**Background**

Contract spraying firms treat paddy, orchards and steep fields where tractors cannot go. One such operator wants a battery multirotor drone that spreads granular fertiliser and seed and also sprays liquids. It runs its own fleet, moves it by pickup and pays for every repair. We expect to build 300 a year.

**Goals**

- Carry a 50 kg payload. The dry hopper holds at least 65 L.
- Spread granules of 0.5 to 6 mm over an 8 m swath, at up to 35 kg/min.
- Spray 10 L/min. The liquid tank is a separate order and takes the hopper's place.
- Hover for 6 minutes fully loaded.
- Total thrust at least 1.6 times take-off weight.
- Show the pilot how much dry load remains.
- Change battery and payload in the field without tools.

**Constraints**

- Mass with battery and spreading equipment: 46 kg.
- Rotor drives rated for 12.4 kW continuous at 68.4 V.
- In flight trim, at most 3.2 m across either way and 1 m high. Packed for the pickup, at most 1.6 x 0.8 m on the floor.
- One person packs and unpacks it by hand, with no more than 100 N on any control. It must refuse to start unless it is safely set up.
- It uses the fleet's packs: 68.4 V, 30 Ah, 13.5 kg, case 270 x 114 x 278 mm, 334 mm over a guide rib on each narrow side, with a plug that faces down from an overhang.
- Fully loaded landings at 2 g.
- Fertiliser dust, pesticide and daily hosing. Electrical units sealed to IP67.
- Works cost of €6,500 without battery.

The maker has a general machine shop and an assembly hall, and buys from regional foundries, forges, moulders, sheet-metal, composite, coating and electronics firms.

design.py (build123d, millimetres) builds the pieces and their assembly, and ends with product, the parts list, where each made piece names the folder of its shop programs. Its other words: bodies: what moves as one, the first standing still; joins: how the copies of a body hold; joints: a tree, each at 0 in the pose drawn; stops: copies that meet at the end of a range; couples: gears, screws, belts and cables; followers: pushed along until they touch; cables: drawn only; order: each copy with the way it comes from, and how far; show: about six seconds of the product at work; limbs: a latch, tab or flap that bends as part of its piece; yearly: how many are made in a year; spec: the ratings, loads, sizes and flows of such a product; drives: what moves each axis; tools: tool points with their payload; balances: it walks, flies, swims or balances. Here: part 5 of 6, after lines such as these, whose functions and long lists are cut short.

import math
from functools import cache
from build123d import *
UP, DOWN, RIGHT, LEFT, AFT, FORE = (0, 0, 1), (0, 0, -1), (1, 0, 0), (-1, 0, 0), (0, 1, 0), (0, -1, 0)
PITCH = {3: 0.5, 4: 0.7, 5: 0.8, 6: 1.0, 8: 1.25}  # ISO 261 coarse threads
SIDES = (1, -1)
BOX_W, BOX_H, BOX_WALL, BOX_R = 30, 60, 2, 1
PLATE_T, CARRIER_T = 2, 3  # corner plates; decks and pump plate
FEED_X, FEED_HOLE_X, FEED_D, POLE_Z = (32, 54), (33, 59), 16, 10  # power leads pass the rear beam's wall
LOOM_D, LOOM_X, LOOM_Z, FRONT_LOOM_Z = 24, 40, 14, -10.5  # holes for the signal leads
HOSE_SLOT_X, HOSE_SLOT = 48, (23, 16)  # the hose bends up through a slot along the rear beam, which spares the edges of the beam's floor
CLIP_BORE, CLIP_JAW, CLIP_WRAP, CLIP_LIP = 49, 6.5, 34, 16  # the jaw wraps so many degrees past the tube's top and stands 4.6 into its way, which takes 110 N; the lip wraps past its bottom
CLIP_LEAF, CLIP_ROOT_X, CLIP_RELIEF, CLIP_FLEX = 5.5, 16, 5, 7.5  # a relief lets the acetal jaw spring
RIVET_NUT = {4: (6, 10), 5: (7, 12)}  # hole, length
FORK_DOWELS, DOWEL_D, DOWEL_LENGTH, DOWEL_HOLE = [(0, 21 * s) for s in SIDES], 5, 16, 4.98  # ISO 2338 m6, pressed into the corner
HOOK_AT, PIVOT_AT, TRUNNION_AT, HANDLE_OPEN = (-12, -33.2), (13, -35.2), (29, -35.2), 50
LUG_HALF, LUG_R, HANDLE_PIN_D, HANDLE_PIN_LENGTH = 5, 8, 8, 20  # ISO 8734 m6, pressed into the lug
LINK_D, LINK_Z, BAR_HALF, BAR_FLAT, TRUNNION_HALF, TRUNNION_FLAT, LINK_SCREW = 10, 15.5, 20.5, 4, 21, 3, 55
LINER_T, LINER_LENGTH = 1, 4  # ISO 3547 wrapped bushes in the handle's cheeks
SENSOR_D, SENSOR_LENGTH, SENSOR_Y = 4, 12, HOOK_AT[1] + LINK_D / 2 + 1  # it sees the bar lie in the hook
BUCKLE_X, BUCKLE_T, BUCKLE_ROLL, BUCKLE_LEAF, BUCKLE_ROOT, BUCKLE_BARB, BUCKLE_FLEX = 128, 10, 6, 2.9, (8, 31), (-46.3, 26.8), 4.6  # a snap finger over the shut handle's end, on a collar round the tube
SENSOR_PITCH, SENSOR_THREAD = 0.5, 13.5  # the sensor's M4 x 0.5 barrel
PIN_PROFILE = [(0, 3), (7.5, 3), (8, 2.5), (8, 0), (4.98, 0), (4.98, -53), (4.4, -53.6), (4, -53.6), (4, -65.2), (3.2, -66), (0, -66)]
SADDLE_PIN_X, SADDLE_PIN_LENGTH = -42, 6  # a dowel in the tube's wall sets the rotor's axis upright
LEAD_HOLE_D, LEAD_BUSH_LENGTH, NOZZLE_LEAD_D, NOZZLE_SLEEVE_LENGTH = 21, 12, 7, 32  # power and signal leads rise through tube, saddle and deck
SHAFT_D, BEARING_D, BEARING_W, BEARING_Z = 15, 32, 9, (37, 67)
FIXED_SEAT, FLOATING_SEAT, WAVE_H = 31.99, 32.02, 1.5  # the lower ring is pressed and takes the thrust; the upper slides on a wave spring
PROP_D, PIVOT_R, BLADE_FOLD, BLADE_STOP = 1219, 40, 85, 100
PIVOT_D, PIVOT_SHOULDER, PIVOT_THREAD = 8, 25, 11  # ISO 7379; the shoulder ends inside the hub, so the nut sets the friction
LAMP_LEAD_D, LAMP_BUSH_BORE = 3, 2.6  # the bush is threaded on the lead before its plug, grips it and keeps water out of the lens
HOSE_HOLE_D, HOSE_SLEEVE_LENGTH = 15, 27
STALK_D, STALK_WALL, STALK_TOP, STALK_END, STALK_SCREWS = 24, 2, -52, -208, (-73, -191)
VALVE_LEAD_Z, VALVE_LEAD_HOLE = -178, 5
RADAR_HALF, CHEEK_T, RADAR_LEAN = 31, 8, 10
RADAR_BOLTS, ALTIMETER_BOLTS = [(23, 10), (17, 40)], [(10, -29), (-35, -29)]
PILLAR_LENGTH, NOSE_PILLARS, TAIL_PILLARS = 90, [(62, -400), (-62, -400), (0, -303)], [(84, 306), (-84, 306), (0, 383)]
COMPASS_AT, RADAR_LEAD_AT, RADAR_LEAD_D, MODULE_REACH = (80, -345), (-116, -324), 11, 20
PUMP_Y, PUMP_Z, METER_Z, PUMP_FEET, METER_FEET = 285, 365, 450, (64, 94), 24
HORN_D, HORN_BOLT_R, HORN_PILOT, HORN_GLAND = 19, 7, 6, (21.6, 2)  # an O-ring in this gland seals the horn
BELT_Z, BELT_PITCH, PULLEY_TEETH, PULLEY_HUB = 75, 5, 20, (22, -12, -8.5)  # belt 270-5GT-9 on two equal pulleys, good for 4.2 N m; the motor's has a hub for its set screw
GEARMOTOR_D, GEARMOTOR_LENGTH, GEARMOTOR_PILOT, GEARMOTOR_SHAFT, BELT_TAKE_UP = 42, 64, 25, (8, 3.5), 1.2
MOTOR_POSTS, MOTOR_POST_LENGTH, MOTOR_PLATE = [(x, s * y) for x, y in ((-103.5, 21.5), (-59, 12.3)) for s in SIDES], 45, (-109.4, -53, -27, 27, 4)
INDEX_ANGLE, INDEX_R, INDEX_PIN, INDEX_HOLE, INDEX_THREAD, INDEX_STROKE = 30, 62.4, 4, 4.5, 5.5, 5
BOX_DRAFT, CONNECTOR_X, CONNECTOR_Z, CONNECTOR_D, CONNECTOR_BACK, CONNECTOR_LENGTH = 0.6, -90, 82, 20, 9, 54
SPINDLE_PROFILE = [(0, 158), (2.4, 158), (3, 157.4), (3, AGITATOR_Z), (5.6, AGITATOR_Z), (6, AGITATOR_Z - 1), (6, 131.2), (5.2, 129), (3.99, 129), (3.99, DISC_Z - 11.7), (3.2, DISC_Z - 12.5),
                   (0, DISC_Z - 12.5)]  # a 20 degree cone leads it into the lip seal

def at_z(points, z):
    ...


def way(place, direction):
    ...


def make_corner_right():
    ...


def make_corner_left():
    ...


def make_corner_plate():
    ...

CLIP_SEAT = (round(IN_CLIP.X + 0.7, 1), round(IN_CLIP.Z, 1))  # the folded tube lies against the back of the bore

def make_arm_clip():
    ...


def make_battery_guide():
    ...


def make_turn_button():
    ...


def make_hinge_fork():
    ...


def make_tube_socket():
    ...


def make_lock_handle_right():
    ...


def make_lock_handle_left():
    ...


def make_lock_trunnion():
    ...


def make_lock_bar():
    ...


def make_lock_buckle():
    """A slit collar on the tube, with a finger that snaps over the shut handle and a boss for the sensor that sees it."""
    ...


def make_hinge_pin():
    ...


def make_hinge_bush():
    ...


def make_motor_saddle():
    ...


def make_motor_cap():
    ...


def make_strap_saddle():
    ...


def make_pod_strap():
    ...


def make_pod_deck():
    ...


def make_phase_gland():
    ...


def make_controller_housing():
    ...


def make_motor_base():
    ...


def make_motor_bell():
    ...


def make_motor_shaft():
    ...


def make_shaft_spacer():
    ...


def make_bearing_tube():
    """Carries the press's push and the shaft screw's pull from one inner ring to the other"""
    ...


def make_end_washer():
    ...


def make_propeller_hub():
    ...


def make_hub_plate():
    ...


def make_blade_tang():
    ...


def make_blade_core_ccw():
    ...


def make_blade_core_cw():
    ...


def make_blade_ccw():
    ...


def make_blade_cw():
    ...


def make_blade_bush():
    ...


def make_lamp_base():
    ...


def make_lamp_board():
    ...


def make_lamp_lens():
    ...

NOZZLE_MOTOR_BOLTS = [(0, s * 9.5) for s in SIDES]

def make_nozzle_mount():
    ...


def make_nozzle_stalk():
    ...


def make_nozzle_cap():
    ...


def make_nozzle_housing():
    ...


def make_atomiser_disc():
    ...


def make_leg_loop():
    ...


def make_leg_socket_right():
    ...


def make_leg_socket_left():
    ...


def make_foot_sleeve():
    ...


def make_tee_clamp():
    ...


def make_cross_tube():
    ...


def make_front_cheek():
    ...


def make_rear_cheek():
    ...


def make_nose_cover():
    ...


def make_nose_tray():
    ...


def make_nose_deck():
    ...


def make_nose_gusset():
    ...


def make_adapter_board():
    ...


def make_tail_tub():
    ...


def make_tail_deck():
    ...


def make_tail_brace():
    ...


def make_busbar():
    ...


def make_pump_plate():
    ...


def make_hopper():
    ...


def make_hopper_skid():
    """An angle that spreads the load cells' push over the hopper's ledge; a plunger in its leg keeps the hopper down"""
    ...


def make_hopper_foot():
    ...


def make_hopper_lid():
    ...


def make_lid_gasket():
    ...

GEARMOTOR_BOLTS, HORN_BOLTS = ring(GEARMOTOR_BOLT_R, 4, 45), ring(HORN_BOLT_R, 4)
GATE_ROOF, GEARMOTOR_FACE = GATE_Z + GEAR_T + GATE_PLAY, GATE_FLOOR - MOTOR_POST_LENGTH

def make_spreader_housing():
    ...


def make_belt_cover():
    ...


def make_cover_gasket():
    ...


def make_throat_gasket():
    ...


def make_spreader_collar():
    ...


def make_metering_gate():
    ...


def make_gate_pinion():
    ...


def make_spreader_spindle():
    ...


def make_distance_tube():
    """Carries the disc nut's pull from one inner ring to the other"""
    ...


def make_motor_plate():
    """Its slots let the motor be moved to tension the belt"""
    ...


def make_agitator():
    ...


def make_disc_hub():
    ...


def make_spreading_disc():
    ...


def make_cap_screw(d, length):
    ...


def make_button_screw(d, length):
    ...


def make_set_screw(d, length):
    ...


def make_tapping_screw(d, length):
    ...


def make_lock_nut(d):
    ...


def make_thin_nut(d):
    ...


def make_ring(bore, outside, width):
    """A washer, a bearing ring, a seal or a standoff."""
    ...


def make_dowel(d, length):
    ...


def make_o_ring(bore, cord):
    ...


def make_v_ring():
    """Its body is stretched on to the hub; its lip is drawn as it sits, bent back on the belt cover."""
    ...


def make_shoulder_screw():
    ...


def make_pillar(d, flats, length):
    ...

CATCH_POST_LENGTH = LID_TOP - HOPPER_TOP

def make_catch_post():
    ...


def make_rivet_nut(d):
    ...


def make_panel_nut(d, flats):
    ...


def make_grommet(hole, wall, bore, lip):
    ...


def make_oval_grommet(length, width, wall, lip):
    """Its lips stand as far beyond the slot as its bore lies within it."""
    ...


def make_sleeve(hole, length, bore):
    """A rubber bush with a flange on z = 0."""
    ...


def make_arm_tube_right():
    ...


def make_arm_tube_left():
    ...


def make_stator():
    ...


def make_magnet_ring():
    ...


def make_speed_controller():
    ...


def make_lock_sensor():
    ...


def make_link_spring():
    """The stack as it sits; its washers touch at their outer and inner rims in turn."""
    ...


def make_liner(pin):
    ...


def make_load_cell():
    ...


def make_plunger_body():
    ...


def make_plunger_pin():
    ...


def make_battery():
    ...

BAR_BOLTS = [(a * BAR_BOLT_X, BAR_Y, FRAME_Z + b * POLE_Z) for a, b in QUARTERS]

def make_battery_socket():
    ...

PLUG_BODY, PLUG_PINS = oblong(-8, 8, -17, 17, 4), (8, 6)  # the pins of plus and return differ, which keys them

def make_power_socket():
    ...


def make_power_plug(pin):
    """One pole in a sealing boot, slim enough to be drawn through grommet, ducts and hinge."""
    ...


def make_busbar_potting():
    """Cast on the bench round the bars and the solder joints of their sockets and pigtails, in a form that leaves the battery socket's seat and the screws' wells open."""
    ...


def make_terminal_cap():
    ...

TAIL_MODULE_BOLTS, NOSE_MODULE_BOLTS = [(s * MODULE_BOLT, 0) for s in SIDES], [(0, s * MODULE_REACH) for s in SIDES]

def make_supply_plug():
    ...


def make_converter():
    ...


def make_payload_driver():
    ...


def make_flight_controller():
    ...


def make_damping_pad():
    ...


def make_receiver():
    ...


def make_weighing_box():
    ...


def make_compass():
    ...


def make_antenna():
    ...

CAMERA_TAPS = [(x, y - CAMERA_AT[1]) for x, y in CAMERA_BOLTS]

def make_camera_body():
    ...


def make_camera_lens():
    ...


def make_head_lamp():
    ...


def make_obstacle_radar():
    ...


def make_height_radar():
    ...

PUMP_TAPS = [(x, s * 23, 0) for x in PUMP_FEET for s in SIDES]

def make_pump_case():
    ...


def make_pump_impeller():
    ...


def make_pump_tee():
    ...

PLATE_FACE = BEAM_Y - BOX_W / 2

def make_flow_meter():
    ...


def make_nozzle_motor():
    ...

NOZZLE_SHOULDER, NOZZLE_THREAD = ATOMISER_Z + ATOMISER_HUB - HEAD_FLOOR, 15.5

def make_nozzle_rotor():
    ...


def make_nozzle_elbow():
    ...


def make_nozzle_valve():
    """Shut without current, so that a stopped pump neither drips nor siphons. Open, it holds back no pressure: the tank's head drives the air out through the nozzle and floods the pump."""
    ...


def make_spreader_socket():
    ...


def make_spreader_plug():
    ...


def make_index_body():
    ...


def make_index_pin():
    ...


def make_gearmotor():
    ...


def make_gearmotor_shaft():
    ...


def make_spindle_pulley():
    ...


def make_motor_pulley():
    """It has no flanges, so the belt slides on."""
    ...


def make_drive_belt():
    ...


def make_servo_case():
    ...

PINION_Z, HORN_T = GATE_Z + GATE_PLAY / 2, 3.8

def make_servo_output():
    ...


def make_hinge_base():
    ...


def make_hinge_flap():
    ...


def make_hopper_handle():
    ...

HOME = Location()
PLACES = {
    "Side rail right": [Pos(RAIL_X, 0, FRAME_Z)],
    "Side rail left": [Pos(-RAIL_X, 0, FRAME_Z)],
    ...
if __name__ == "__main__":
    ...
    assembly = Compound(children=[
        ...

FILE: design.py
        *[at * make_grommet(FEED_D, BOX_WALL, 13, 1.5) for at in PLACES["Grommet"]],  # Grommet
        *[at * make_grommet(LOOM_D, BOX_WALL, 21.5, 0.9) for at in PLACES["Loom grommet"]],  # Loom grommet
        *[at * make_oval_grommet(*HOSE_SLOT, BOX_WALL, 1.5) for at in PLACES["Hose grommet"]],  # Hose grommet
        *[at * make_corner_right() for at in PLACES["Corner right"]],  # Corner right
        *[at * make_corner_left() for at in PLACES["Corner left"]],  # Corner left
        *[at * make_corner_plate() for at in PLACES["Corner plate"]],  # Corner plate
        *[at * make_button_screw(6, 12) for at in PLACES["Spigot screw"]],  # Spigot screw
        *[at * make_arm_clip() for at in PLACES["Arm clip"]],  # Arm clip
        *[at * make_cap_screw(4, 12) for at in PLACES["Clip screw"]],  # Clip screw
        *[at * make_load_cell() for at in PLACES["Load cell"]],  # Load cell
        *[at * make_cap_screw(4, 14) for at in PLACES["Cell screw"]],  # Cell screw
        *[at * make_battery_guide() for at in PLACES["Battery guide"]],  # Battery guide
        *[at * make_cap_screw(5, 8) for at in PLACES["Guide screw"]],  # Guide screw
        *[at * make_plunger_body() for at in PLACES["Plunger body"]],  # Plunger body
        *[at * make_plunger_pin() for at in PLACES["Plunger pin"]],  # Plunger pin
        *[at * make_cap_screw(4, 12) for at in PLACES["Plunger screw"]],  # Plunger screw
        *[at * make_turn_button() for at in PLACES["Turn button"]],  # Turn button
        *[at * make_ring(5.3, 10, 0.5) for at in PLACES["Button washer"]],  # Button washer
        *[at * make_button_screw(5, 12) for at in PLACES["Button screw"]],  # Button screw
        *[at * make_battery() for at in PLACES["Battery"]],  # Battery
        *[at * make_leg_loop() for at in PLACES["Leg loop"]],  # Leg loop
        *[at * make_leg_socket_right() for at in PLACES["Leg socket right"]],  # Leg socket right
        *[at * make_leg_socket_left() for at in PLACES["Leg socket left"]],  # Leg socket left
        *[at * make_cap_screw(6, 75) for at in PLACES["Leg screw"]],  # Leg screw
        *[at * make_button_screw(5, 50) for at in PLACES["Leg bolt"]],  # Leg bolt
        *[at * make_lock_nut(5) for at in PLACES["Leg nut"]],  # Leg nut
        *[at * make_foot_sleeve() for at in PLACES["Foot sleeve"]],  # Foot sleeve
        *[at * make_tee_clamp() for at in PLACES["Tee clamp"]],  # Tee clamp
        *[at * make_cap_screw(4, 16) for at in PLACES["Tee screw"]],  # Tee screw
        *[at * make_lock_nut(4) for at in PLACES["Tee nut"]],  # Tee nut
        *[at * make_cross_tube() for at in PLACES["Cross tube"]],  # Cross tube
        *[at * make_front_cheek() for at in PLACES["Front cheek"]],  # Front cheek
        *[at * make_rear_cheek() for at in PLACES["Rear cheek"]],  # Rear cheek
        *[at * make_set_screw(4, 6) for at in PLACES["Cheek screw"]],  # Cheek screw
        *[at * make_obstacle_radar() for at in PLACES["Obstacle radar"]],  # Obstacle radar
        *[at * make_height_radar() for at in PLACES["Height radar"]],  # Height radar
        *[at * make_button_screw(4, 16) for at in PLACES["Radar screw"]],  # Radar screw
        *[at * make_hinge_fork() for at in PLACES["Hinge fork"]],  # Hinge fork
        *[at * make_cap_screw(6, 25) for at in PLACES["Fork screw"]],  # Fork screw
        *[at * make_dowel(DOWEL_D, DOWEL_LENGTH) for at in PLACES["Fork dowel"]],  # Fork dowel
        *[at * make_lock_sensor() for at in PLACES["Lock sensor"]],  # Lock sensor
        *[at * make_hinge_pin() for at in PLACES["Hinge pin"]],  # Hinge pin
        *[at * make_ring(8.4, 16, 1.6) for at in PLACES["Hinge washer"]],  # Hinge washer
        *[at * make_lock_nut(8) for at in PLACES["Hinge nut"]],  # Hinge nut
        *[at * make_tube_socket() for at in PLACES["Tube socket"]],  # Tube socket
        *[at * make_hinge_bush() for at in PLACES["Hinge bush"]],  # Hinge bush
        *[at * make_button_screw(4, 6) for at in PLACES["Tube screw"]],  # Tube screw
        *[at * make_lock_handle_right() for at in PLACES["Lock handle right"]],  # Lock handle right
        *[at * make_lock_handle_left() for at in PLACES["Lock handle left"]],  # Lock handle left
        *[at * make_dowel(HANDLE_PIN_D, HANDLE_PIN_LENGTH) for at in PLACES["Handle pin"]],  # Handle pin
        *[at * make_liner(HANDLE_PIN_D) for at in PLACES["Pivot bush"]],  # Pivot bush
        *[at * make_liner(LINK_D) for at in PLACES["Trunnion bush"]],  # Trunnion bush
        *[at * make_lock_trunnion() for at in PLACES["Lock trunnion"]],  # Lock trunnion
        *[at * make_lock_bar() for at in PLACES["Lock bar"]],  # Lock bar
        *[at * make_link_spring() for at in PLACES["Link spring"]],  # Link spring
        *[at * make_cap_screw(5, LINK_SCREW) for at in PLACES["Link screw"]],  # Link screw
        *[at * make_thin_nut(5) for at in PLACES["Link nut"]],  # Link nut
        *[at * make_lock_buckle() for at in PLACES["Lock buckle"]],  # Lock buckle
        *[at * make_cap_screw(3, 14) for at in PLACES["Buckle screw"]],  # Buckle screw
        *[at * make_lock_sensor() for at in PLACES["Handle sensor"]],  # Handle sensor
        *[at * make_arm_tube_right() for at in PLACES["Arm tube right"]],  # Arm tube right
        *[at * make_arm_tube_left() for at in PLACES["Arm tube left"]],  # Arm tube left
        *[at * make_motor_saddle() for at in PLACES["Motor saddle"]],  # Motor saddle
        *[at * make_dowel(DOWEL_D, SADDLE_PIN_LENGTH) for at in PLACES["Saddle pin"]],  # Saddle pin
        *[at * make_motor_cap() for at in PLACES["Motor cap"]],  # Motor cap
        *[at * make_strap_saddle() for at in PLACES["Strap saddle"]],  # Strap saddle
        *[at * make_pod_strap() for at in PLACES["Pod strap"]],  # Pod strap
        *[at * make_pod_deck() for at in PLACES["Pod deck"]],  # Pod deck
        *[at * make_controller_housing() for at in PLACES["Controller housing"]],  # Controller housing
        *[at * make_speed_controller() for at in PLACES["Speed controller"]],  # Speed controller
        *[at * make_motor_base() for at in PLACES["Motor base"]],  # Motor base
        *[at * make_stator() for at in PLACES["Stator"]],  # Stator
        *[at * make_motor_bell() for at in PLACES["Motor bell"]],  # Motor bell
        *[at * make_magnet_ring() for at in PLACES["Magnet ring"]],  # Magnet ring
        *[at * make_motor_shaft() for at in PLACES["Motor shaft"]],  # Motor shaft
        *[at * make_shaft_spacer() for at in PLACES["Shaft spacer"]],  # Shaft spacer
        *[at * make_bearing_tube() for at in PLACES["Bearing tube"]],  # Bearing tube
        *[at * make_ring(26.5, 31.6, WAVE_H) for at in PLACES["Wave spring"]],  # Wave spring
        *[at * make_end_washer() for at in PLACES["End washer"]],  # End washer
        *[at * make_phase_gland() for at in PLACES["Phase gland"]],  # Phase gland
        *[at * make_sleeve(LEAD_HOLE_D, LEAD_BUSH_LENGTH, 18) for at in PLACES["Lead bush"]],  # Lead bush
        *[at * make_cap_screw(5, 20) for at in PLACES["Clamp screw"]],  # Clamp screw
        *[at * make_cap_screw(4, 20) for at in PLACES["Strap screw"]],  # Strap screw
        *[at * make_cap_screw(4, 12) for at in PLACES["Housing screw"]],  # Housing screw
        *[at * make_cap_screw(4, 14) for at in PLACES["Saddle screw"]],  # Saddle screw
        *[at * make_cap_screw(3, 10) for at in PLACES["Stator screw"]],  # Stator screw
        *[at * make_ring(21, BEARING_D, BEARING_W) for at in PLACES["Motor bearing outer"]],  # Motor bearing outer
        *[at * make_ring(SHAFT_D, 20.4, BEARING_W) for at in PLACES["Motor bearing inner"]],  # Motor bearing inner
        *[at * make_button_screw(6, 12) for at in PLACES["Shaft screw"]],  # Shaft screw
        *[at * make_propeller_hub() for at in PLACES["Propeller hub"]],  # Propeller hub
        *[at * make_hub_plate() for at in PLACES["Hub plate"]],  # Hub plate
        *[at * make_button_screw(5, 35) for at in PLACES["Hub screw"]],  # Hub screw
        *[at * make_blade_ccw() for at in PLACES["Blade CCW"]],  # Blade CCW
        *[at * make_blade_cw() for at in PLACES["Blade CW"]],  # Blade CW
        *[at * make_blade_core_ccw() for at in PLACES["Blade core CCW"]],  # Blade core CCW
        *[at * make_blade_core_cw() for at in PLACES["Blade core CW"]],  # Blade core CW
        *[at * make_blade_tang() for at in PLACES["Blade tang"]],  # Blade tang
        *[at * make_blade_bush() for at in PLACES["Blade bush"]],  # Blade bush
        *[at * make_ring(8.4, 16, 1.6) for at in PLACES["Blade washer"]],  # Blade washer
        *[at * make_shoulder_screw() for at in PLACES["Blade bolt"]],  # Blade bolt
        *[at * make_ring(6.4, 12, 1.6) for at in PLACES["Nut washer"]],  # Nut washer
        *[at * make_lock_nut(6) for at in PLACES["Blade nut"]],  # Blade nut
        *[at * make_lamp_base() for at in PLACES["Lamp base"]],  # Lamp base
        *[at * make_sleeve(8, 7, LAMP_BUSH_BORE) for at in PLACES["Lamp bush"]],  # Lamp bush
        *[at * make_lamp_board() for at in PLACES["Lamp board"]],  # Lamp board
        *[at * make_button_screw(3, 8) for at in PLACES["Lamp screw"]],  # Lamp screw
        *[at * make_lamp_lens() for at in PLACES["Lamp lens"]],  # Lamp lens
        *[at * make_nozzle_mount() for at in PLACES["Nozzle mount"]],  # Nozzle mount
        *[at * make_nozzle_stalk() for at in PLACES["Nozzle stalk"]],  # Nozzle stalk
        *[at * make_nozzle_cap() for at in PLACES["Nozzle cap"]],  # Nozzle cap
        *[at * make_nozzle_housing() for at in PLACES["Nozzle housing"]],  # Nozzle housing
        *[at * make_cap_screw(4, 14) for at in PLACES["Mount screw"]],  # Mount screw
        *[at * make_sleeve(HOSE_HOLE_D, HOSE_SLEEVE_LENGTH, 13) for at in PLACES["Hose bush"]],  # Hose bush
        *[at * make_sleeve(NOZZLE_LEAD_D, NOZZLE_SLEEVE_LENGTH, 4.4) for at in PLACES["Nozzle bush"]],  # Nozzle bush
        *[at * make_button_screw(4, 10) for at in PLACES["Stalk screw"]],  # Stalk screw
        *[at * make_button_screw(4, 6) for at in PLACES["Stalk end screw"]],  # Stalk end screw
        *[at * make_cap_screw(3, 12) for at in PLACES["Head screw"]],  # Head screw
        *[at * make_nozzle_motor() for at in PLACES["Nozzle motor"]],  # Nozzle motor
        *[at * make_nozzle_rotor() for at in PLACES["Nozzle rotor"]],  # Nozzle rotor
        *[at * make_o_ring(28, 1.5) for at in PLACES["Nozzle seal"]],  # Nozzle seal
        *[at * make_cap_screw(3, 8) for at in PLACES["Nozzle motor screw"]],  # Nozzle motor screw
        *[at * make_atomiser_disc() for at in PLACES["Atomiser disc"]],  # Atomiser disc
        *[at * make_lock_nut(5) for at in PLACES["Atomiser nut"]],  # Atomiser nut
        *[at * make_nozzle_elbow() for at in PLACES["Nozzle elbow"]],  # Nozzle elbow
        *[at * make_nozzle_valve() for at in PLACES["Nozzle valve"]],  # Nozzle valve
        *[at * make_sleeve(VALVE_LEAD_HOLE, STALK_WALL + 0.5, 2.6) for at in PLACES["Valve bush"]],  # Valve bush
        *[at * make_nose_deck() for at in PLACES["Nose deck"]],  # Nose deck
        *[at * make_nose_gusset() for at in PLACES["Nose gusset"]],  # Nose gusset
        *[at * make_button_screw(4, 10) for at in PLACES["Gusset screw"]],  # Gusset screw
        *[at * make_button_screw(4, 14) for at in PLACES["Gusset bolt"]],  # Gusset bolt
        *[at * make_grommet(RADAR_LEAD_D, CARRIER_T, 8, 1.5) for at in PLACES["Deck grommet"]],  # Deck grommet
        *[at * make_tail_deck() for at in PLACES["Tail deck"]],  # Tail deck
        *[at * make_button_screw(5, 12) for at in PLACES["Deck screw"]],  # Deck screw
        *[at * make_tail_brace() for at in PLACES["Tail brace"]],  # Tail brace
        *[at * make_button_screw(4, 10) for at in PLACES["Brace screw"]],  # Brace screw
        *[at * make_button_screw(4, 14) for at in PLACES["Brace bolt"]],  # Brace bolt
        *[at * make_nose_cover() for at in PLACES["Nose cover"]],  # Nose cover
        *[at * make_nose_tray() for at in PLACES["Nose tray"]],  # Nose tray
        *[at * make_tail_tub() for at in PLACES["Tail tub"]],  # Tail tub
        *[at * make_battery_socket() for at in PLACES["Battery socket"]],  # Battery socket
        *[at * make_hopper() for at in PLACES["Hopper"]],  # Hopper
        *[at * make_pillar(4, 8, PILLAR_LENGTH) for at in PLACES["Pillar"]],  # Pillar
        *[at * make_cap_screw(4, 12) for at in PLACES["Tray screw"]],  # Tray screw
        *[at * make_button_screw(4, 10) for at in PLACES["Cover screw"]],  # Cover screw
        *[at * make_button_screw(4, 10) for at in PLACES["Mast screw"]],  # Mast screw
        *[at * make_button_screw(4, 10) for at in PLACES["Tub screw"]],  # Tub screw
        *[at * make_button_screw(4, 10) for at in PLACES["Tail screw"]],  # Tail screw
        *[at * make_compass() for at in PLACES["Compass"]],  # Compass
        *[at * make_antenna() for at in PLACES["Antenna"]],  # Antenna
        *[at * make_panel_nut(12, 17) for at in PLACES["Antenna nut"]],  # Antenna nut
        *[at * make_camera_body() for at in PLACES["Camera body"]],  # Camera body
        *[at * make_camera_lens() for at in PLACES["Camera lens"]],  # Camera lens
        *[at * make_head_lamp() for at in PLACES["Head lamp"]],  # Head lamp
        *[at * make_damping_pad() for at in PLACES["Damping pad"]],  # Damping pad
        *[at * make_flight_controller() for at in PLACES["Flight controller"]],  # Flight controller
        *[at * make_receiver() for at in PLACES["Receiver"]],  # Receiver
        *[at * make_weighing_box() for at in PLACES["Weighing box"]],  # Weighing box
        *[at * make_button_screw(3, 8) for at in PLACES["Module screw"]],  # Module screw
        *[at * make_ring(3, 4.2, 8) for at in PLACES["Board standoff"]],  # Board standoff
        *[at * make_adapter_board() for at in PLACES["Adapter board"]],  # Adapter board
        *[at * make_button_screw(3, 6) for at in PLACES["Board screw"]],  # Board screw
        *[at * make_button_screw(4, 12) for at in PLACES["Socket screw"]],  # Socket screw
        *[at * make_lock_nut(4) for at in PLACES["Socket nut"]],  # Socket nut
        *[at * make_busbar() for at in PLACES["Busbar"]],  # Busbar
        *[at * make_button_screw(5, 12) for at in PLACES["Busbar screw"]],  # Busbar screw
        *[at * make_busbar_potting() for at in PLACES["Busbar potting"]],  # Busbar potting
        *[at * make_terminal_cap() for at in PLACES["Terminal cap"]],  # Terminal cap
        *[at * make_power_socket() for at in PLACES["Power socket"]],  # Power socket
        *[at * make_power_plug(PLUG_PINS[0]) for at in PLACES["Power plug"]],  # Power plug
        *[at * make_power_plug(PLUG_PINS[1]) for at in PLACES["Return plug"]],  # Return plug
        *[at * make_converter() for at in PLACES["Converter"]],  # Converter
        *[at * make_payload_driver() for at in PLACES["Payload driver"]],  # Payload driver
        *[at * make_supply_plug() for at in PLACES["Supply plug"]],  # Supply plug
        *[at * make_pump_plate() for at in PLACES["Pump plate"]],  # Pump plate
        *[at * make_button_screw(5, 12) for at in PLACES["Plate screw"]],  # Plate screw
        *[at * make_button_screw(4, 10) for at in PLACES["Pump screw"]],  # Pump screw
        *[at * make_pump_case() for at in PLACES["Pump case"]],  # Pump case
        *[at * make_pump_impeller() for at in PLACES["Pump impeller"]],  # Pump impeller
        *[at * make_pump_tee() for at in PLACES["Pump tee"]],  # Pump tee
        *[at * make_flow_meter() for at in PLACES["Flow meter"]],  # Flow meter
        *[at * make_hopper_lid() for at in PLACES["Hopper lid"]],  # Hopper lid
        *[at * make_lid_gasket() for at in PLACES["Lid gasket"]],  # Lid gasket
        *[at * make_hinge_base() for at in PLACES["Hinge base"]],  # Hinge base
        *[at * make_hinge_flap() for at in PLACES["Hinge flap"]],  # Hinge flap
        *[at * make_tapping_screw(3.5, 9.5) for at in PLACES["Lid screw"]],  # Lid screw
        *[at * make_hopper_handle() for at in PLACES["Hopper handle"]],  # Hopper handle
        *[at * make_hopper_skid() for at in PLACES["Hopper skid"]],  # Hopper skid
        *[at * make_hopper_foot() for at in PLACES["Hopper foot"]],  # Hopper foot
        *[at * make_button_screw(4, 12) for at in PLACES["Skid screw"]],  # Skid screw
        *[at * make_rivet_nut(5) for at in PLACES["Catch nut"]],  # Catch nut
        *[at * make_catch_post() for at in PLACES["Catch post"]],  # Catch post
        *[at * make_rivet_nut(4) for at in PLACES["Hopper nut"]],  # Hopper nut
        *[at * make_button_screw(4, 10) for at in PLACES["Hopper screw"]],  # Hopper screw
        *[at * make_spreader_housing() for at in PLACES["Spreader housing"]],  # Spreader housing

        *[at * make_spreader_collar() for at in PLACES["Spreader collar"]],  # Spreader collar
        *[at * make_spreader_spindle() for at in PLACES["Spreader spindle"]],  # Spreader spindle
        *[at * make_distance_tube() for at in PLACES["Distance tube"]],  # Distance tube
        *[at * make_spreading_disc() for at in PLACES["Spreading disc"]],  # Spreading disc
        *[at * make_disc_hub() for at in PLACES["Disc hub"]],  # Disc hub
        *[at * make_v_ring() for at in PLACES["V-ring"]],  # V-ring
        *[at * make_throat_gasket() for at in PLACES["Throat gasket"]],  # Throat gasket
        *[at * make_cap_screw(4, 10) for at in PLACES["Throat screw"]],  # Throat screw
        *[at * make_index_body() for at in PLACES["Index body"]],  # Index body
        *[at * make_index_pin() for at in PLACES["Index pin"]],  # Index pin
        *[at * make_tapping_screw(2.9, 13) for at in PLACES["Collar screw"]],  # Collar screw
        *[at * make_metering_gate() for at in PLACES["Metering gate"]],  # Metering gate
        *[at * make_gate_pinion() for at in PLACES["Gate pinion"]],  # Gate pinion
        *[at * make_button_screw(3, 5) for at in PLACES["Pinion screw"]],  # Pinion screw
        *[at * make_servo_case() for at in PLACES["Servo case"]],  # Servo case
        *[at * make_servo_output() for at in PLACES["Servo output"]],  # Servo output
        *[at * make_o_ring(HORN_D, 1.5) for at in PLACES["Horn seal"]],  # Horn seal
        *[at * make_tapping_screw(2.9, 9.5) for at in PLACES["Servo screw"]],  # Servo screw
        *[at * make_gearmotor() for at in PLACES["Gearmotor"]],  # Gearmotor
        *[at * make_gearmotor_shaft() for at in PLACES["Gearmotor shaft"]],  # Gearmotor shaft
        *[at * make_motor_plate() for at in PLACES["Motor plate"]],  # Motor plate
        *[at * make_button_screw(3, 8) for at in PLACES["Gearmotor screw"]],  # Gearmotor screw
        *[at * make_pillar(3, 5.5, MOTOR_POST_LENGTH) for at in PLACES["Motor post"]],  # Motor post
        *[at * make_button_screw(3, 8) for at in PLACES["Post screw"]],  # Post screw
        *[at * make_motor_pulley() for at in PLACES["Motor pulley"]],  # Motor pulley
        *[at * make_set_screw(4, 6) for at in PLACES["Pulley screw"]],  # Pulley screw
        *[at * make_spindle_pulley() for at in PLACES["Spindle pulley"]],  # Spindle pulley
        *[at * make_drive_belt() for at in PLACES["Drive belt"]],  # Drive belt
        *[at * make_ring(13, 22, 7) for at in PLACES["Spindle bearing outer"]],  # Spindle bearing outer
        *[at * make_ring(8, 12.5, 7) for at in PLACES["Spindle bearing inner"]],  # Spindle bearing inner
        *[at * make_ring(12, 22, 5) for at in PLACES["Lip seal"]],  # Lip seal
        *[at * make_agitator() for at in PLACES["Agitator"]],  # Agitator
        *[at * make_lock_nut(6) for at in PLACES["Agitator nut"]],  # Agitator nut
        *[at * make_ring(8.4, 16, 1.6) for at in PLACES["Disc washer"]],  # Disc washer
        *[at * make_lock_nut(8) for at in PLACES["Disc nut"]],  # Disc nut
        *[at * make_belt_cover() for at in PLACES["Belt cover"]],  # Belt cover
        *[at * make_cover_gasket() for at in PLACES["Cover gasket"]],  # Cover gasket
        *[at * make_tapping_screw(2.9, 9.5) for at in PLACES["Belt cover screw"]],  # Belt cover screw
        *[at * make_spreader_socket() for at in PLACES["Spreader socket"]],  # Spreader socket
        *[at * make_spreader_plug() for at in PLACES["Spreader plug"]],  # Spreader plug
        *[at * make_panel_nut(CONNECTOR_D, 24) for at in PLACES["Panel nut"]],  # Panel nut
    ])

# ---------------------------------------------------------------- the product

AL, STRONG_AL, SHEET, STAINLESS, BRONZE = "aluminium 6061-T6", "aluminium 7075-T6", "aluminium 5052-H32", "stainless steel 304", "phosphor bronze"
POM, SHELL, TOUGH_STEEL, NICKEL = "acetal (POM)", "ASA", "alloy steel 42CrMo4", "nickel plated steel"
NYLON = "PA6-GF30"
BLACK, POWDER = "#1d1d1f anodised aluminium", "#1d1d1f paint"
BLACK_PLASTIC, CARBON, GREY, DARK_GREY = "#1b1b1c plastic", "#2a2a2b plastic", "#566168 plastic", "#363d40 plastic"

MADE = {
    "Side rail right": (AL, BLACK), "Side rail left": (AL, BLACK), "Front beam": (AL, BLACK), "Rear beam": (AL, BLACK), "Corner right": (AL, BLACK), "Corner left": (AL, BLACK),
    "Corner plate": (STRONG_AL, BLACK), "Arm clip": (POM, BLACK_PLASTIC), "Battery guide": (AL, BLACK), "Turn button": (STAINLESS, "stainless steel"), "Leg loop": (AL, BLACK),
    "Leg socket right": (AL, BLACK), "Leg socket left": (AL, BLACK), "Foot sleeve": ("rubber EPDM", "black rubber"), "Tee clamp": ("aluminium A356", POWDER), "Cross tube": (AL, BLACK),
    "Front cheek": (SHEET, BLACK), "Rear cheek": (SHEET, BLACK), "Hinge fork": (AL, BLACK), "Hinge pin": (TOUGH_STEEL, NICKEL), "Tube socket": (AL, BLACK),
    "Hinge bush": (BRONZE, "bronze"), "Lock handle right": (STRONG_AL, BLACK), "Lock handle left": (STRONG_AL, BLACK), "Lock buckle": (POM, BLACK_PLASTIC),
    "Motor saddle": (AL, BLACK), "Motor cap": (AL, BLACK), "Strap saddle": (AL, BLACK), "Pod strap": (AL, BLACK), "Pod deck": (SHEET, BLACK), "Controller housing": (AL, BLACK),
    "Motor base": (AL, "aluminium"), "Motor bell": (AL, BLACK), "Motor shaft": ("stainless steel 303", "stainless steel"), "Shaft spacer": ("stainless steel 303", "stainless steel"),
    "End washer": ("stainless steel 303", "stainless steel"), "Propeller hub": (AL, BLACK), "Hub plate": (STRONG_AL, BLACK), "Blade CCW": (NYLON, CARBON), "Blade CW": (NYLON, CARBON),
    "Blade bush": (BRONZE, "bronze"), "Lamp base": (AL, BLACK), "Lamp board": ("FR4", "green plastic"), "Lamp lens": ("PC", "#7fc236 plastic"), "Nozzle mount": (AL, BLACK),
    "Nozzle stalk": (AL, BLACK), "Nozzle cap": (AL, BLACK), "Nozzle housing": (AL, BLACK), "Atomiser disc": (POM, BLACK_PLASTIC), "Nose deck": (SHEET, BLACK), "Tail deck": (SHEET, BLACK),
    "Nose cover": (SHELL, GREY), "Nose tray": (SHELL, GREY), "Tail tub": (SHELL, GREY), "Adapter board": ("FR4", "green plastic"), "Busbar": ("copper", "copper"),
    "Pump plate": (SHEET, BLACK), "Hopper": ("HDPE", "#d9d9d9 plastic"), "Hopper lid": (SHELL, GREY), "Lid gasket": ("foam", "black rubber"), "Spreader housing": (NYLON, DARK_GREY),
    "Spreader collar": (NYLON, DARK_GREY), "Spreader spindle": ("stainless steel 303", "stainless steel"), "Spreading disc": (NYLON, DARK_GREY),
    "Metering gate": (STAINLESS, "stainless steel"), "Gate pinion": (STAINLESS, "stainless steel"), "Agitator": (STAINLESS, "stainless steel"), "Belt cover": (SHEET, BLACK),
    "Phase gland": ("rubber EPDM", "black rubber"), "Hopper skid": (AL, BLACK), "Throat gasket": ("foam", "black rubber"), "Distance tube": ("stainless steel 303", "stainless steel"),
    "Motor plate": (SHEET, BLACK), "Lock trunnion": (TOUGH_STEEL, NICKEL), "Lock bar": (TOUGH_STEEL, NICKEL), "Bearing tube": ("stainless steel 303", "stainless steel"),
    "Hopper foot": ("stainless steel 303", "stainless steel"), "Nose gusset": (SHEET, BLACK), "Blade core CCW": (NYLON, CARBON), "Blade core CW": (NYLON, CARBON),
    "Blade tang": (STRONG_AL, "anodised aluminium"), "Tail brace": (SHEET, BLACK), "Disc hub": ("stainless steel 303", "stainless steel"), "Cover gasket": ("foam", "black rubber"),
}
STANDARD = {
    "Spigot screw": "ISO7380 M6x12", "Clip screw": "ISO4762 M4x12", "Cell screw": "ISO4762 M4x14", "Guide screw": "ISO4762 M5x8", "Plunger screw": "ISO4762 M4x12", "Button washer": "DIN137 M5",
    "Button screw": "ISO7380 M5x12", "Leg screw": "ISO4762 M6x75", "Leg bolt": "ISO7380 M5x50", "Leg nut": "ISO10511 M5", "Tee screw": "ISO4762 M4x16", "Tee nut": "ISO10511 M4",
    "Cheek screw": "ISO4026 M4x6", "Radar screw": "ISO7380 M4x16", "Fork screw": "ISO4762 M6x25", "Fork dowel": "ISO2338 5x16", "Hinge washer": "ISO7089 M8", "Hinge nut": "ISO10511 M8",
    "Tube screw": "ISO7380 M4x6", "Saddle pin": "ISO2338 5x6", "Clamp screw": "ISO4762 M5x20", "Strap screw": "ISO4762 M4x20", "Saddle screw": "ISO4762 M4x14",
    "Housing screw": "ISO4762 M4x12", "Stator screw": "ISO4762 M3x10", "Motor bearing outer": "BEARING 6002 2RS C3", "Motor bearing inner": "BEARING 6002 2RS C3", "Shaft screw": "ISO7380 M6x12",
    "Hub screw": "ISO7380 M5x35", "Blade washer": "NYLON M8", "Nut washer": "ISO7089 M6", "Blade nut": "ISO10511 M6", "Lamp screw": "ISO7380 M3x8", "Mount screw": "ISO4762 M4x14 A2",
    "Stalk screw": "ISO7380 M4x10 A2", "Stalk end screw": "ISO7380 M4x6 A2", "Head screw": "ISO4762 M3x12 A2", "Nozzle seal": "ORING 28x1.5", "Nozzle motor screw": "ISO4762 M3x8 A2",
    "Atomiser nut": "ISO10511 M5x0.8 A2", "Deck screw": "ISO7380 M5x12", "Tray screw": "ISO4762 M4x12", "Cover screw": "ISO7380 M4x10", "Mast screw": "ISO7380 M4x10",
    "Tub screw": "ISO7380 M4x10", "Tail screw": "ISO7380 M4x10", "Module screw": "ISO7380 M3x8", "Board standoff": "STANDOFF M3x8", "Board screw": "ISO7380 M3x6",
    "Socket screw": "ISO7380 M4x12", "Socket nut": "ISO10511 M4", "Busbar screw": "ISO7380 M5x12", "Plate screw": "ISO7380 M5x12", "Pump screw": "ISO7380 M4x10 A2",
    "Lid screw": "TAPPING 3.5x9.5 A2", "Hopper screw": "ISO7380 M4x10 A2", "Throat screw": "ISO4762 M4x10 A2", "Pulley screw": "ISO4026 M4x6", "Collar screw": "TAPPING 2.9x13 A2",
    "Pinion screw": "ISO7380 M3x5 A2", "Skid screw": "ISO7380 M4x12 A2", "Post screw": "ISO7380 M3x8 A2", "Disc washer": "ISO7089 M8", "Servo screw": "TAPPING 2.9x9.5 A2",
    "Gearmotor screw": "ISO7380 M3x8 A2", "Spindle bearing outer": "BEARING 608 2RS stainless", "Spindle bearing inner": "BEARING 608 2RS stainless", "Agitator nut": "ISO10511 M6x1 A2",
    "Disc nut": "ISO10511 M8x1.25 A2", "Belt cover screw": "TAPPING 2.9x9.5 A2", "Link screw": "ISO4762 M5x55", "Link nut": "ISO4035 M5", "Buckle screw": "ISO4762 M3x14 A2",
    "Gusset screw": "ISO7380 M4x10", "Gusset bolt": "ISO7380 M4x14", "Brace screw": "ISO7380 M4x10", "Brace bolt": "ISO7380 M4x14", "Horn seal": "ORING 19x1.5",
}
# Screws are class 10.9 in black zinc flake, unless they are A2. Every machine screw has a locking patch, but for these, which have a lock nut or go into plastic.
UNPATCHED = ("Leg bolt", "Tee screw", "Socket screw", "Clip screw", "Buckle screw", "Link screw")
STANDARD.update({name: size + " with locking patch" for name, size in STANDARD.items() if size.startswith(("ISO4762", "ISO7380", "ISO4026")) and name not in UNPATCHED})


def thread(d, start, along, length, male=False, pitch=None):
    return {"male": male, "d": d, "pitch": pitch or PITCH[d], "from": list(start), "to": list(Vector(start) + Vector(along).normalized() * length)}


def unit(name, grams, finish=BLACK_PLASTIC, threads=(), **words):
    return {"bought": name, "grams": grams, "finish": finish, **({"threads": list(threads)} if threads else {}), **words}


def rubber(name, grams):
    return unit(name, grams, "black rubber", material="rubber")


def pillar(d, length, grams):
    return unit(f"aluminium hexagon pillar M{d} x {length}", grams, "aluminium", [thread(d, (0, 0, 0), UP, 3 * d), thread(d, (0, 0, length), DOWN, 3 * d)])


def radar_threads(bolts):
    return [thread(4, mouth, (0, 0, -s), 9) for s in SIDES for mouth in at_z(bolts, s * RADAR_HALF)]


MOTOR_KIT = "frameless outer-rotor motor 11122, 60 rpm/V, 18S, 3100 W (9730 W peak)"
CAMERA_UNIT = "sealed FPV camera with two LED lamps, 12 V 8 W"
PUMP = "brushless motor with impeller pump, 8 L/min, 68 V 30 W"
NOZZLE_MOTOR = "sealed brushless nozzle motor 3632, liquid cooled, 68 V 500 W"
DISC_MOTOR = "sealed brushless motor 42 mm with planetary gearbox 10:1, 68 V 500 W"
SERVO = "sealed servo, 270 degrees, with disc horn and position feedback, 12 V, 2 N m (3.5 N m stall)"
LID_HINGE = "torque hinge 44 mm, 0.8 N m, stainless"
PLUNGER = "side-mounted spring indexing plunger with rest position, stainless pin 8 mm, stroke 8, 10 to 25 N"
INDEX_PLUNGER = "mini spring indexing plunger M8, stainless, pin 4 mm, stroke 5, 4 to 12 N"
CONNECTOR = "sealed circular connector, keyed, seven poles, 250 V 15 A, M20 panel thread"
UNITS = {
    "Arm tube right": unit("woven carbon tube 45 x 41 x 804, drilled for a right arm", 335, CARBON),
    "Arm tube left": unit("woven carbon tube 45 x 41 x 804, drilled for a left arm", 335, CARBON),
    "Handle pin": unit("dowel pin ISO 8734 8 x 20, hardened stainless steel", 7.8, "stainless steel"),
    **{name: unit(f"wrapped bush ISO 3547 {d} x {d + 2 * LINER_T} x {LINER_LENGTH}, bronze lined with PTFE", d / 10, "bronze") for name, d in (("Pivot bush", HANDLE_PIN_D), ("Trunnion bush", LINK_D))},
    "Link spring": unit("four conical spring washers DIN 6796 M5 in series, zinc flake, 6.2 free, 2250 N at 5.7", 2.8, "zinc steel"),
    "Wave spring": unit("wave spring for a 32 mm bearing seat, stainless, 3 free, 130 N at 1.5", 1, "stainless steel"),
    "Plunger body": unit(PLUNGER, 30, "#1d1d1f paint"),
    "Plunger pin": unit(PLUNGER, 18, "stainless steel"),
    "Blade bolt": unit("shoulder screw ISO 7379 8 x 25, M6, class 12.9", 17, "blackened steel", [thread(6, (0, 0, -PIVOT_SHOULDER), DOWN, PIVOT_THREAD, True)]),
    "Stator": unit(MOTOR_KIT, 820, "copper"),
    "Magnet ring": unit(MOTOR_KIT, 320, "steel"),
    "Speed controller": unit("potted sensorless speed controller, 18S, 80 A (200 A peak), CAN, one switch input", 130),
    "Lock sensor": unit("sealed inductive proximity switch, 4 mm barrel, 1.5 mm range on steel and aluminium, 12 V", 1),
    "Handle sensor": unit("sealed inductive proximity switch, barrel M4 x 0.5 with locking patch, 1.5 mm range on steel and aluminium, 12 V", 1, threads=[thread(SENSOR_D, (0, 0, 0), DOWN, SENSOR_LENGTH, True, SENSOR_PITCH)]),
    "Load cell": unit("sealed load cell with conical load cup, 50 kg", 45),
    "Battery": unit("cased lithium polymer battery pack 18S 68.4 V 30 Ah with switch, fuse, protection and thermistor", 13500, "#55645e plastic"),
    "Battery socket": unit("keyed two-pole blade socket with floating contacts and CAN pins, sealed back, 100 V 300 A (600 A for 10 s)", 110, threads=[thread(5, p, FORE, 10) for p in BAR_BOLTS]),
    "Power socket": unit("keyed two-pole socket 150 A", 16, "#e0a81c plastic"),
    "Power plug": unit("single-pole bullet plug 8 mm with sealing boot, 150 A", 9, "#b3261e plastic"),
    "Return plug": unit("single-pole bullet plug 6 mm with sealing boot, 150 A", 7),
    "Busbar potting": unit("polyurethane potting compound, UL 94 V-0", 45),
    "Terminal cap": rubber("EPDM blanking plug for a 10.5 mm hole", 0.7),
    "Supply plug": unit("sealed and keyed two-pole plug, 100 V 30 A", 3),
    **{name: rubber(f"EPDM grommet for a {hole} mm hole in a {wall} mm wall", hole / 25) for name, hole, wall in (("Grommet", FEED_D, BOX_WALL), ("Loom grommet", LOOM_D, BOX_WALL), ("Deck grommet", RADAR_LEAD_D, CARRIER_T))},
    "Hose grommet": rubber(f"EPDM oval grommet for a {HOSE_SLOT[0]} x {HOSE_SLOT[1]} mm slot in a {BOX_WALL} mm wall", 0.8),
    "Lead bush": rubber("EPDM sleeve grommet 21 x 18 x 12", 1.5),
    "Hose bush": rubber("EPDM sleeve grommet 15 x 13 x 27", 1.5),
    "Lamp bush": rubber(f"EPDM sleeve grommet 8 x {LAMP_BUSH_BORE} x 7", 0.5),
    "Nozzle bush": rubber("EPDM sleeve grommet 7 x 4.4 x 32", 1),
    "Valve bush": rubber("EPDM sleeve grommet 5 x 2.6 x 2.5", 0.1),
    "Converter": unit("potted twin converter 80 V to 12 V, two separate fused channels of 8 A and 2 A", 85, threads=[thread(4, p, UP, 9) for p in at_z(TAIL_MODULE_BOLTS, 0)]),
    "Payload driver": unit("potted and fused five-channel brushless driver, 80 V, 10 A a channel, with two valve outputs and a servo port, CAN", 110, threads=[thread(4, p, UP, 9) for p in at_z(TAIL_MODULE_BOLTS, 0)]),
    "Flight controller": unit("sealed flight controller with inertial unit, RTK receiver and two CAN ports, 12 V 6 W", 90),
    "Damping pad": unit("self-adhesive damping pad 60 x 40 x 3", 3, "black rubber", material="foam"),
    "Receiver": unit("sealed radio and video link, 12 V 5 W", 45, threads=[thread(3, p, UP, 9) for p in at_z(NOSE_MODULE_BOLTS, 0)]),
    "Weighing box": unit("potted five-port load cell amplifier, CAN, 12 V", 55, threads=[thread(3, p, UP, 9) for p in at_z(NOSE_MODULE_BOLTS, 0)]),
    "Compass": unit("GNSS and compass puck, 5 V", 25, threads=[thread(4, (0, 0, 0), DOWN, 8, True)]),
    "Antenna": unit("helical RTK antenna with M12 stud", 30, GREY, [thread(12, (0, 0, 0), DOWN, 11, True, 1.5)]),
    **{name: unit(f"panel nut M{d} x 1.5", d / 3, "steel", [thread(d, (0, 0, 0), UP, 4, False, 1.5)]) for name, d in (("Antenna nut", 12), ("Panel nut", CONNECTOR_D))},
    **{name: unit(f"flush rivet nut M{d}, stainless", d / 3, "stainless steel", [thread(d, (0, 0, 0), DOWN, RIVET_NUT[d][1])]) for name, d in (("Rail nut", 4), ("Gusset nut", 4), ("Brace nut", 4), ("Beam nut", 5), ("Hopper nut", 4), ("Catch nut", 5))},
    "Camera body": unit(CAMERA_UNIT, 85, "#25282f plastic", [thread(3, p, UP, 9) for p in at_z(CAMERA_TAPS, 0)]),
    "Camera lens": unit(CAMERA_UNIT, 3, "#0b0b10 plastic"),
    "Head lamp": unit(CAMERA_UNIT, 1, "#f3e9b0 plastic"),
    "Obstacle radar": unit("obstacle radar 77 GHz, CAN, 12 V 3 W", 95, threads=radar_threads(RADAR_BOLTS)),
    "Height radar": unit("height radar 77 GHz, CAN, 12 V 2 W", 75, threads=radar_threads(ALTIMETER_BOLTS)),
    "Pillar": pillar(4, PILLAR_LENGTH, 13),
    "Motor post": pillar(3, MOTOR_POST_LENGTH, 3),
    "Catch post": unit("stainless hexagon pillar M5 x 13 with stud", 10, "stainless steel", [thread(5, (0, 0, 0), DOWN, 8, True), thread(5, (0, 0, CATCH_POST_LENGTH), DOWN, 11)]),
    "Pump case": unit(PUMP, 210, threads=[thread(4, p, (0, -p[1], 0), 8) for p in PUMP_TAPS] + [thread(30, (16, 0, 0), RIGHT, 10, True, 1.5)]),
    "Pump impeller": unit(PUMP, 20),
    "Pump tee": unit("polypropylene tee with union nuts M30 and shut-off coupling", 60, threads=[thread(30, (s * 26, 0, 0), (-s, 0, 0), 11, False, 1.5) for s in SIDES]),
    "Flow meter": unit("twin ultrasonic flow meter, 12 mm push-fit, CAN, 12 V", 130, threads=[thread(4, (s * METER_FEET, PLATE_FACE, 0), AFT, 8) for s in SIDES]),
    "Nozzle motor": unit(NOZZLE_MOTOR, 110, "steel", [thread(3, p, UP, 7) for p in at_z(NOZZLE_MOTOR_BOLTS, 0)]),
    "Nozzle rotor": unit(NOZZLE_MOTOR, 20, "stainless steel", [thread(5, (0, 0, NOZZLE_SHOULDER), DOWN, NOZZLE_THREAD, True)]),
    "Nozzle elbow": unit("swivel push-fit elbow M8 for 12 mm hose", 12, threads=[thread(8, (0, 0, 0), LEFT, 8, True)]),
    "Nozzle valve": unit("sealed in-line solenoid valve, normally closed, direct acting from 0 to 2 bar, Kv 0.8, 12 V 6 W, 12 mm stem and push-fit, polypropylene and FKM", 70),
    "Hinge base": unit(LID_HINGE, 20, "stainless steel"),
    "Hinge flap": unit(LID_HINGE, 25, "stainless steel"),
    "Hopper handle": unit("nylon bridge handle, 112 mm centres", 25),
    "Servo case": unit(SERVO, 65),
    "Servo output": unit(SERVO, 5, "steel", [thread(3, p, DOWN, HORN_T) for p in at_z(HORN_BOLTS, PINION_Z)]),
    "Gearmotor": unit(DISC_MOTOR, 390, "steel", [thread(3, p, UP, 7) for p in at_z(GEARMOTOR_BOLTS, GEARMOTOR_FACE)]),
    "Spreader socket": unit(CONNECTOR, 20, threads=[thread(CONNECTOR_D, (0, 0, 0), DOWN, CONNECTOR_BACK, True, 1.5), thread(CONNECTOR_D, (0, 0, 14), DOWN, 10.5, True, 1)]),
    "Spreader plug": unit(CONNECTOR, 28, threads=[thread(CONNECTOR_D, (0, 0, 4), UP, 10, False, 1)]),
    "Index body": unit(INDEX_PLUNGER, 6, "stainless steel", [thread(8, (0, 0, 0), DOWN, INDEX_THREAD, True)]),
    "Index pin": unit(INDEX_PLUNGER, 4),
    "Gearmotor shaft": unit(DISC_MOTOR, 14, "steel"),
    "Motor pulley": unit("timing pulley 5GT with hub, 20 teeth, 8 mm D bore", 26, "aluminium", [thread(4, (PULLEY_HUB[0] / 2, 0, PULLEY_HUB[2]), LEFT, PULLEY_HUB[0] / 2 - GEARMOTOR_SHAFT[1])]),
    "Spindle pulley": unit("flanged timing pulley 5GT, 20 teeth, 8 mm D bore", 26, "aluminium"),
    "Drive belt": rubber("timing belt 270-5GT-9", 10),
    "Lip seal": unit("lip seal 12 x 22 x 5, NBR", 3, "black rubber"),
    "V-ring": rubber("V-ring V-14A, NBR", 1),
}
PLANNED_THREADS = {
    "Hinge pin": [thread(8, (0, 0, PIN_PROFILE[-1][1]), UP, 12.4, True)],
    "Spreader spindle": [thread(8, (0, 0, SPINDLE_PROFILE[-1][1]), UP, 12, True), thread(6, (0, 0, SPINDLE_PROFILE[0][1]), DOWN, 10, True)],
}


def copies(*names, share=(0, 1)):
    """The names of these pieces' copies; share (k, n) takes the k-th of n equal lots."""
    k, lots = share
    return [f"{name}-{i + 1}" for name in names for i in range(k * len(PLACES[name]) // lots, (k + 1) * len(PLACES[name]) // lots)]


def place_of(copy):
    name, _, number = copy.rpartition("-")
    return PLACES[name][int(number) - 1]


def handed(name, k):
    return f"{name} {('right', 'left')[k % 2]}-{k // 2 + 1}"


def put(names, along=UP, travel=60, frame=None):
    """Steps that bring these copies in from along, which is read in frame or in each copy's own."""
    steps = {}
    for name in [names] if isinstance(names, str) else names:
        steps.setdefault(tuple(round(v, 6) for v in way(frame or place_of(name), along)), []).append(name)
    return [{"put": lot, "from": list(source), "travel": travel} for source, lot in steps.items()]


def group(name, steps, along, travel, frame=HOME):
    return [{"group": name, "steps": steps}, *put("@" + name, along, travel, frame)]


def first(name):
    return [{"put": [name]}]


ARMS = ["front right", "front left", "rear right", "rear left"]
BLADE_NAMES, CORE_NAMES = (copies(f"{name} CCW", share=(0, 2)) + copies(f"{name} CW") + copies(f"{name} CCW", share=(1, 2)) for name in ("Blade", "Blade core"))
SPIN = (1, -1, -1, 1)  # diagonal rotors turn alike
PLUNGER_NAMES = [f"{side} {what} plunger" for what in ("hopper", "battery") for side in ("right", "left")]
bodies, joins, joints, stops, drives, limbs, followers = {"frame": []}, [], [], [], [], [], []


def hinge(name, carrier, members, place, axis=UP, **words):
    bodies[name] = members
    joints.append({"name": name, "type": "hinge", "on": carrier, "moves": name, "at": list(place.position), "axis": list(way(place, axis)), **words})


def slide(name, members, place, axis, **words):
    hinge(name, "frame", members, place, axis, **words)
    joints[-1]["type"] = "slide"


def drive(joint, by, rated, peak, rpm):
    drives.append({"joint": joint, "by": by, "rated": rated, "peak": peak, "speed": rpm * 6, "brake": False})


def join(how, *pairs):
    joins.extend([a, b, how] for a, b in pairs)


def stowed(k, turns=0):
    """The joints' values before arm k is folded: blades side by side and turned clear of the body."""
    side = ARMS[k]
    turn = (18, -18, -50, 50)[k]
    return {f"{side} blade 1": BLADE_FOLD, f"{side} blade 2": -BLADE_FOLD, f"{side} rotor": 360 * turns * SPIN[k] + turn}


def unlocking(k):
    """The three moves that free arm k: lift the buckle's finger, open the handle, and swing the bar out of its hook."""
    side = ARMS[k]
    return [{f"{side} buckle": BUCKLE_FLEX}, {f"{side} handle": HANDLE_OPEN}, {f"{side} link": LINK_OUT}]


def unlocked(k):
    return {joint: value for move in unlocking(k) for joint, value in move.items()}


def packed(k, turns=0):
    """The joints' values once arm k lies in its clip: the front blades along their tube, the rear blades across the nose."""
    side = ARMS[k]
    return {f"{side} blade 1": PACKED_BLADE, f"{side} blade 2": -PACKED_BLADE, f"{side} rotor": 360 * turns * SPIN[k] + PACKED_TURN[k]}


PACKED_TURN, PACKED_BLADE, LINK_OUT, LINK_SWING = (9, -9, -275, 234), 91.5, 53, 60
FOLDING, PACKING = ([0], [2, 1], [3]), ([0, 1, 2], [3])  # one side after the other, front arm first, keeps the weight over the feet
CLIP_ROOT = (CLIP_ROOT_X + 0.5, CLIP_SEAT[1] + CLIP_BORE / 2 + CLIP_JAW - CLIP_LEAF / 2)
NOZZLE_PIECES = ("Nozzle mount", "Nozzle stalk", "Nozzle cap", "Nozzle housing", "Mount screw", "Stalk screw", "Stalk end screw", "Head screw", "Nozzle motor", "Nozzle seal", "Nozzle motor screw", "Nozzle elbow", "Nozzle valve", "Valve bush", "Nozzle bush", "Hose bush")
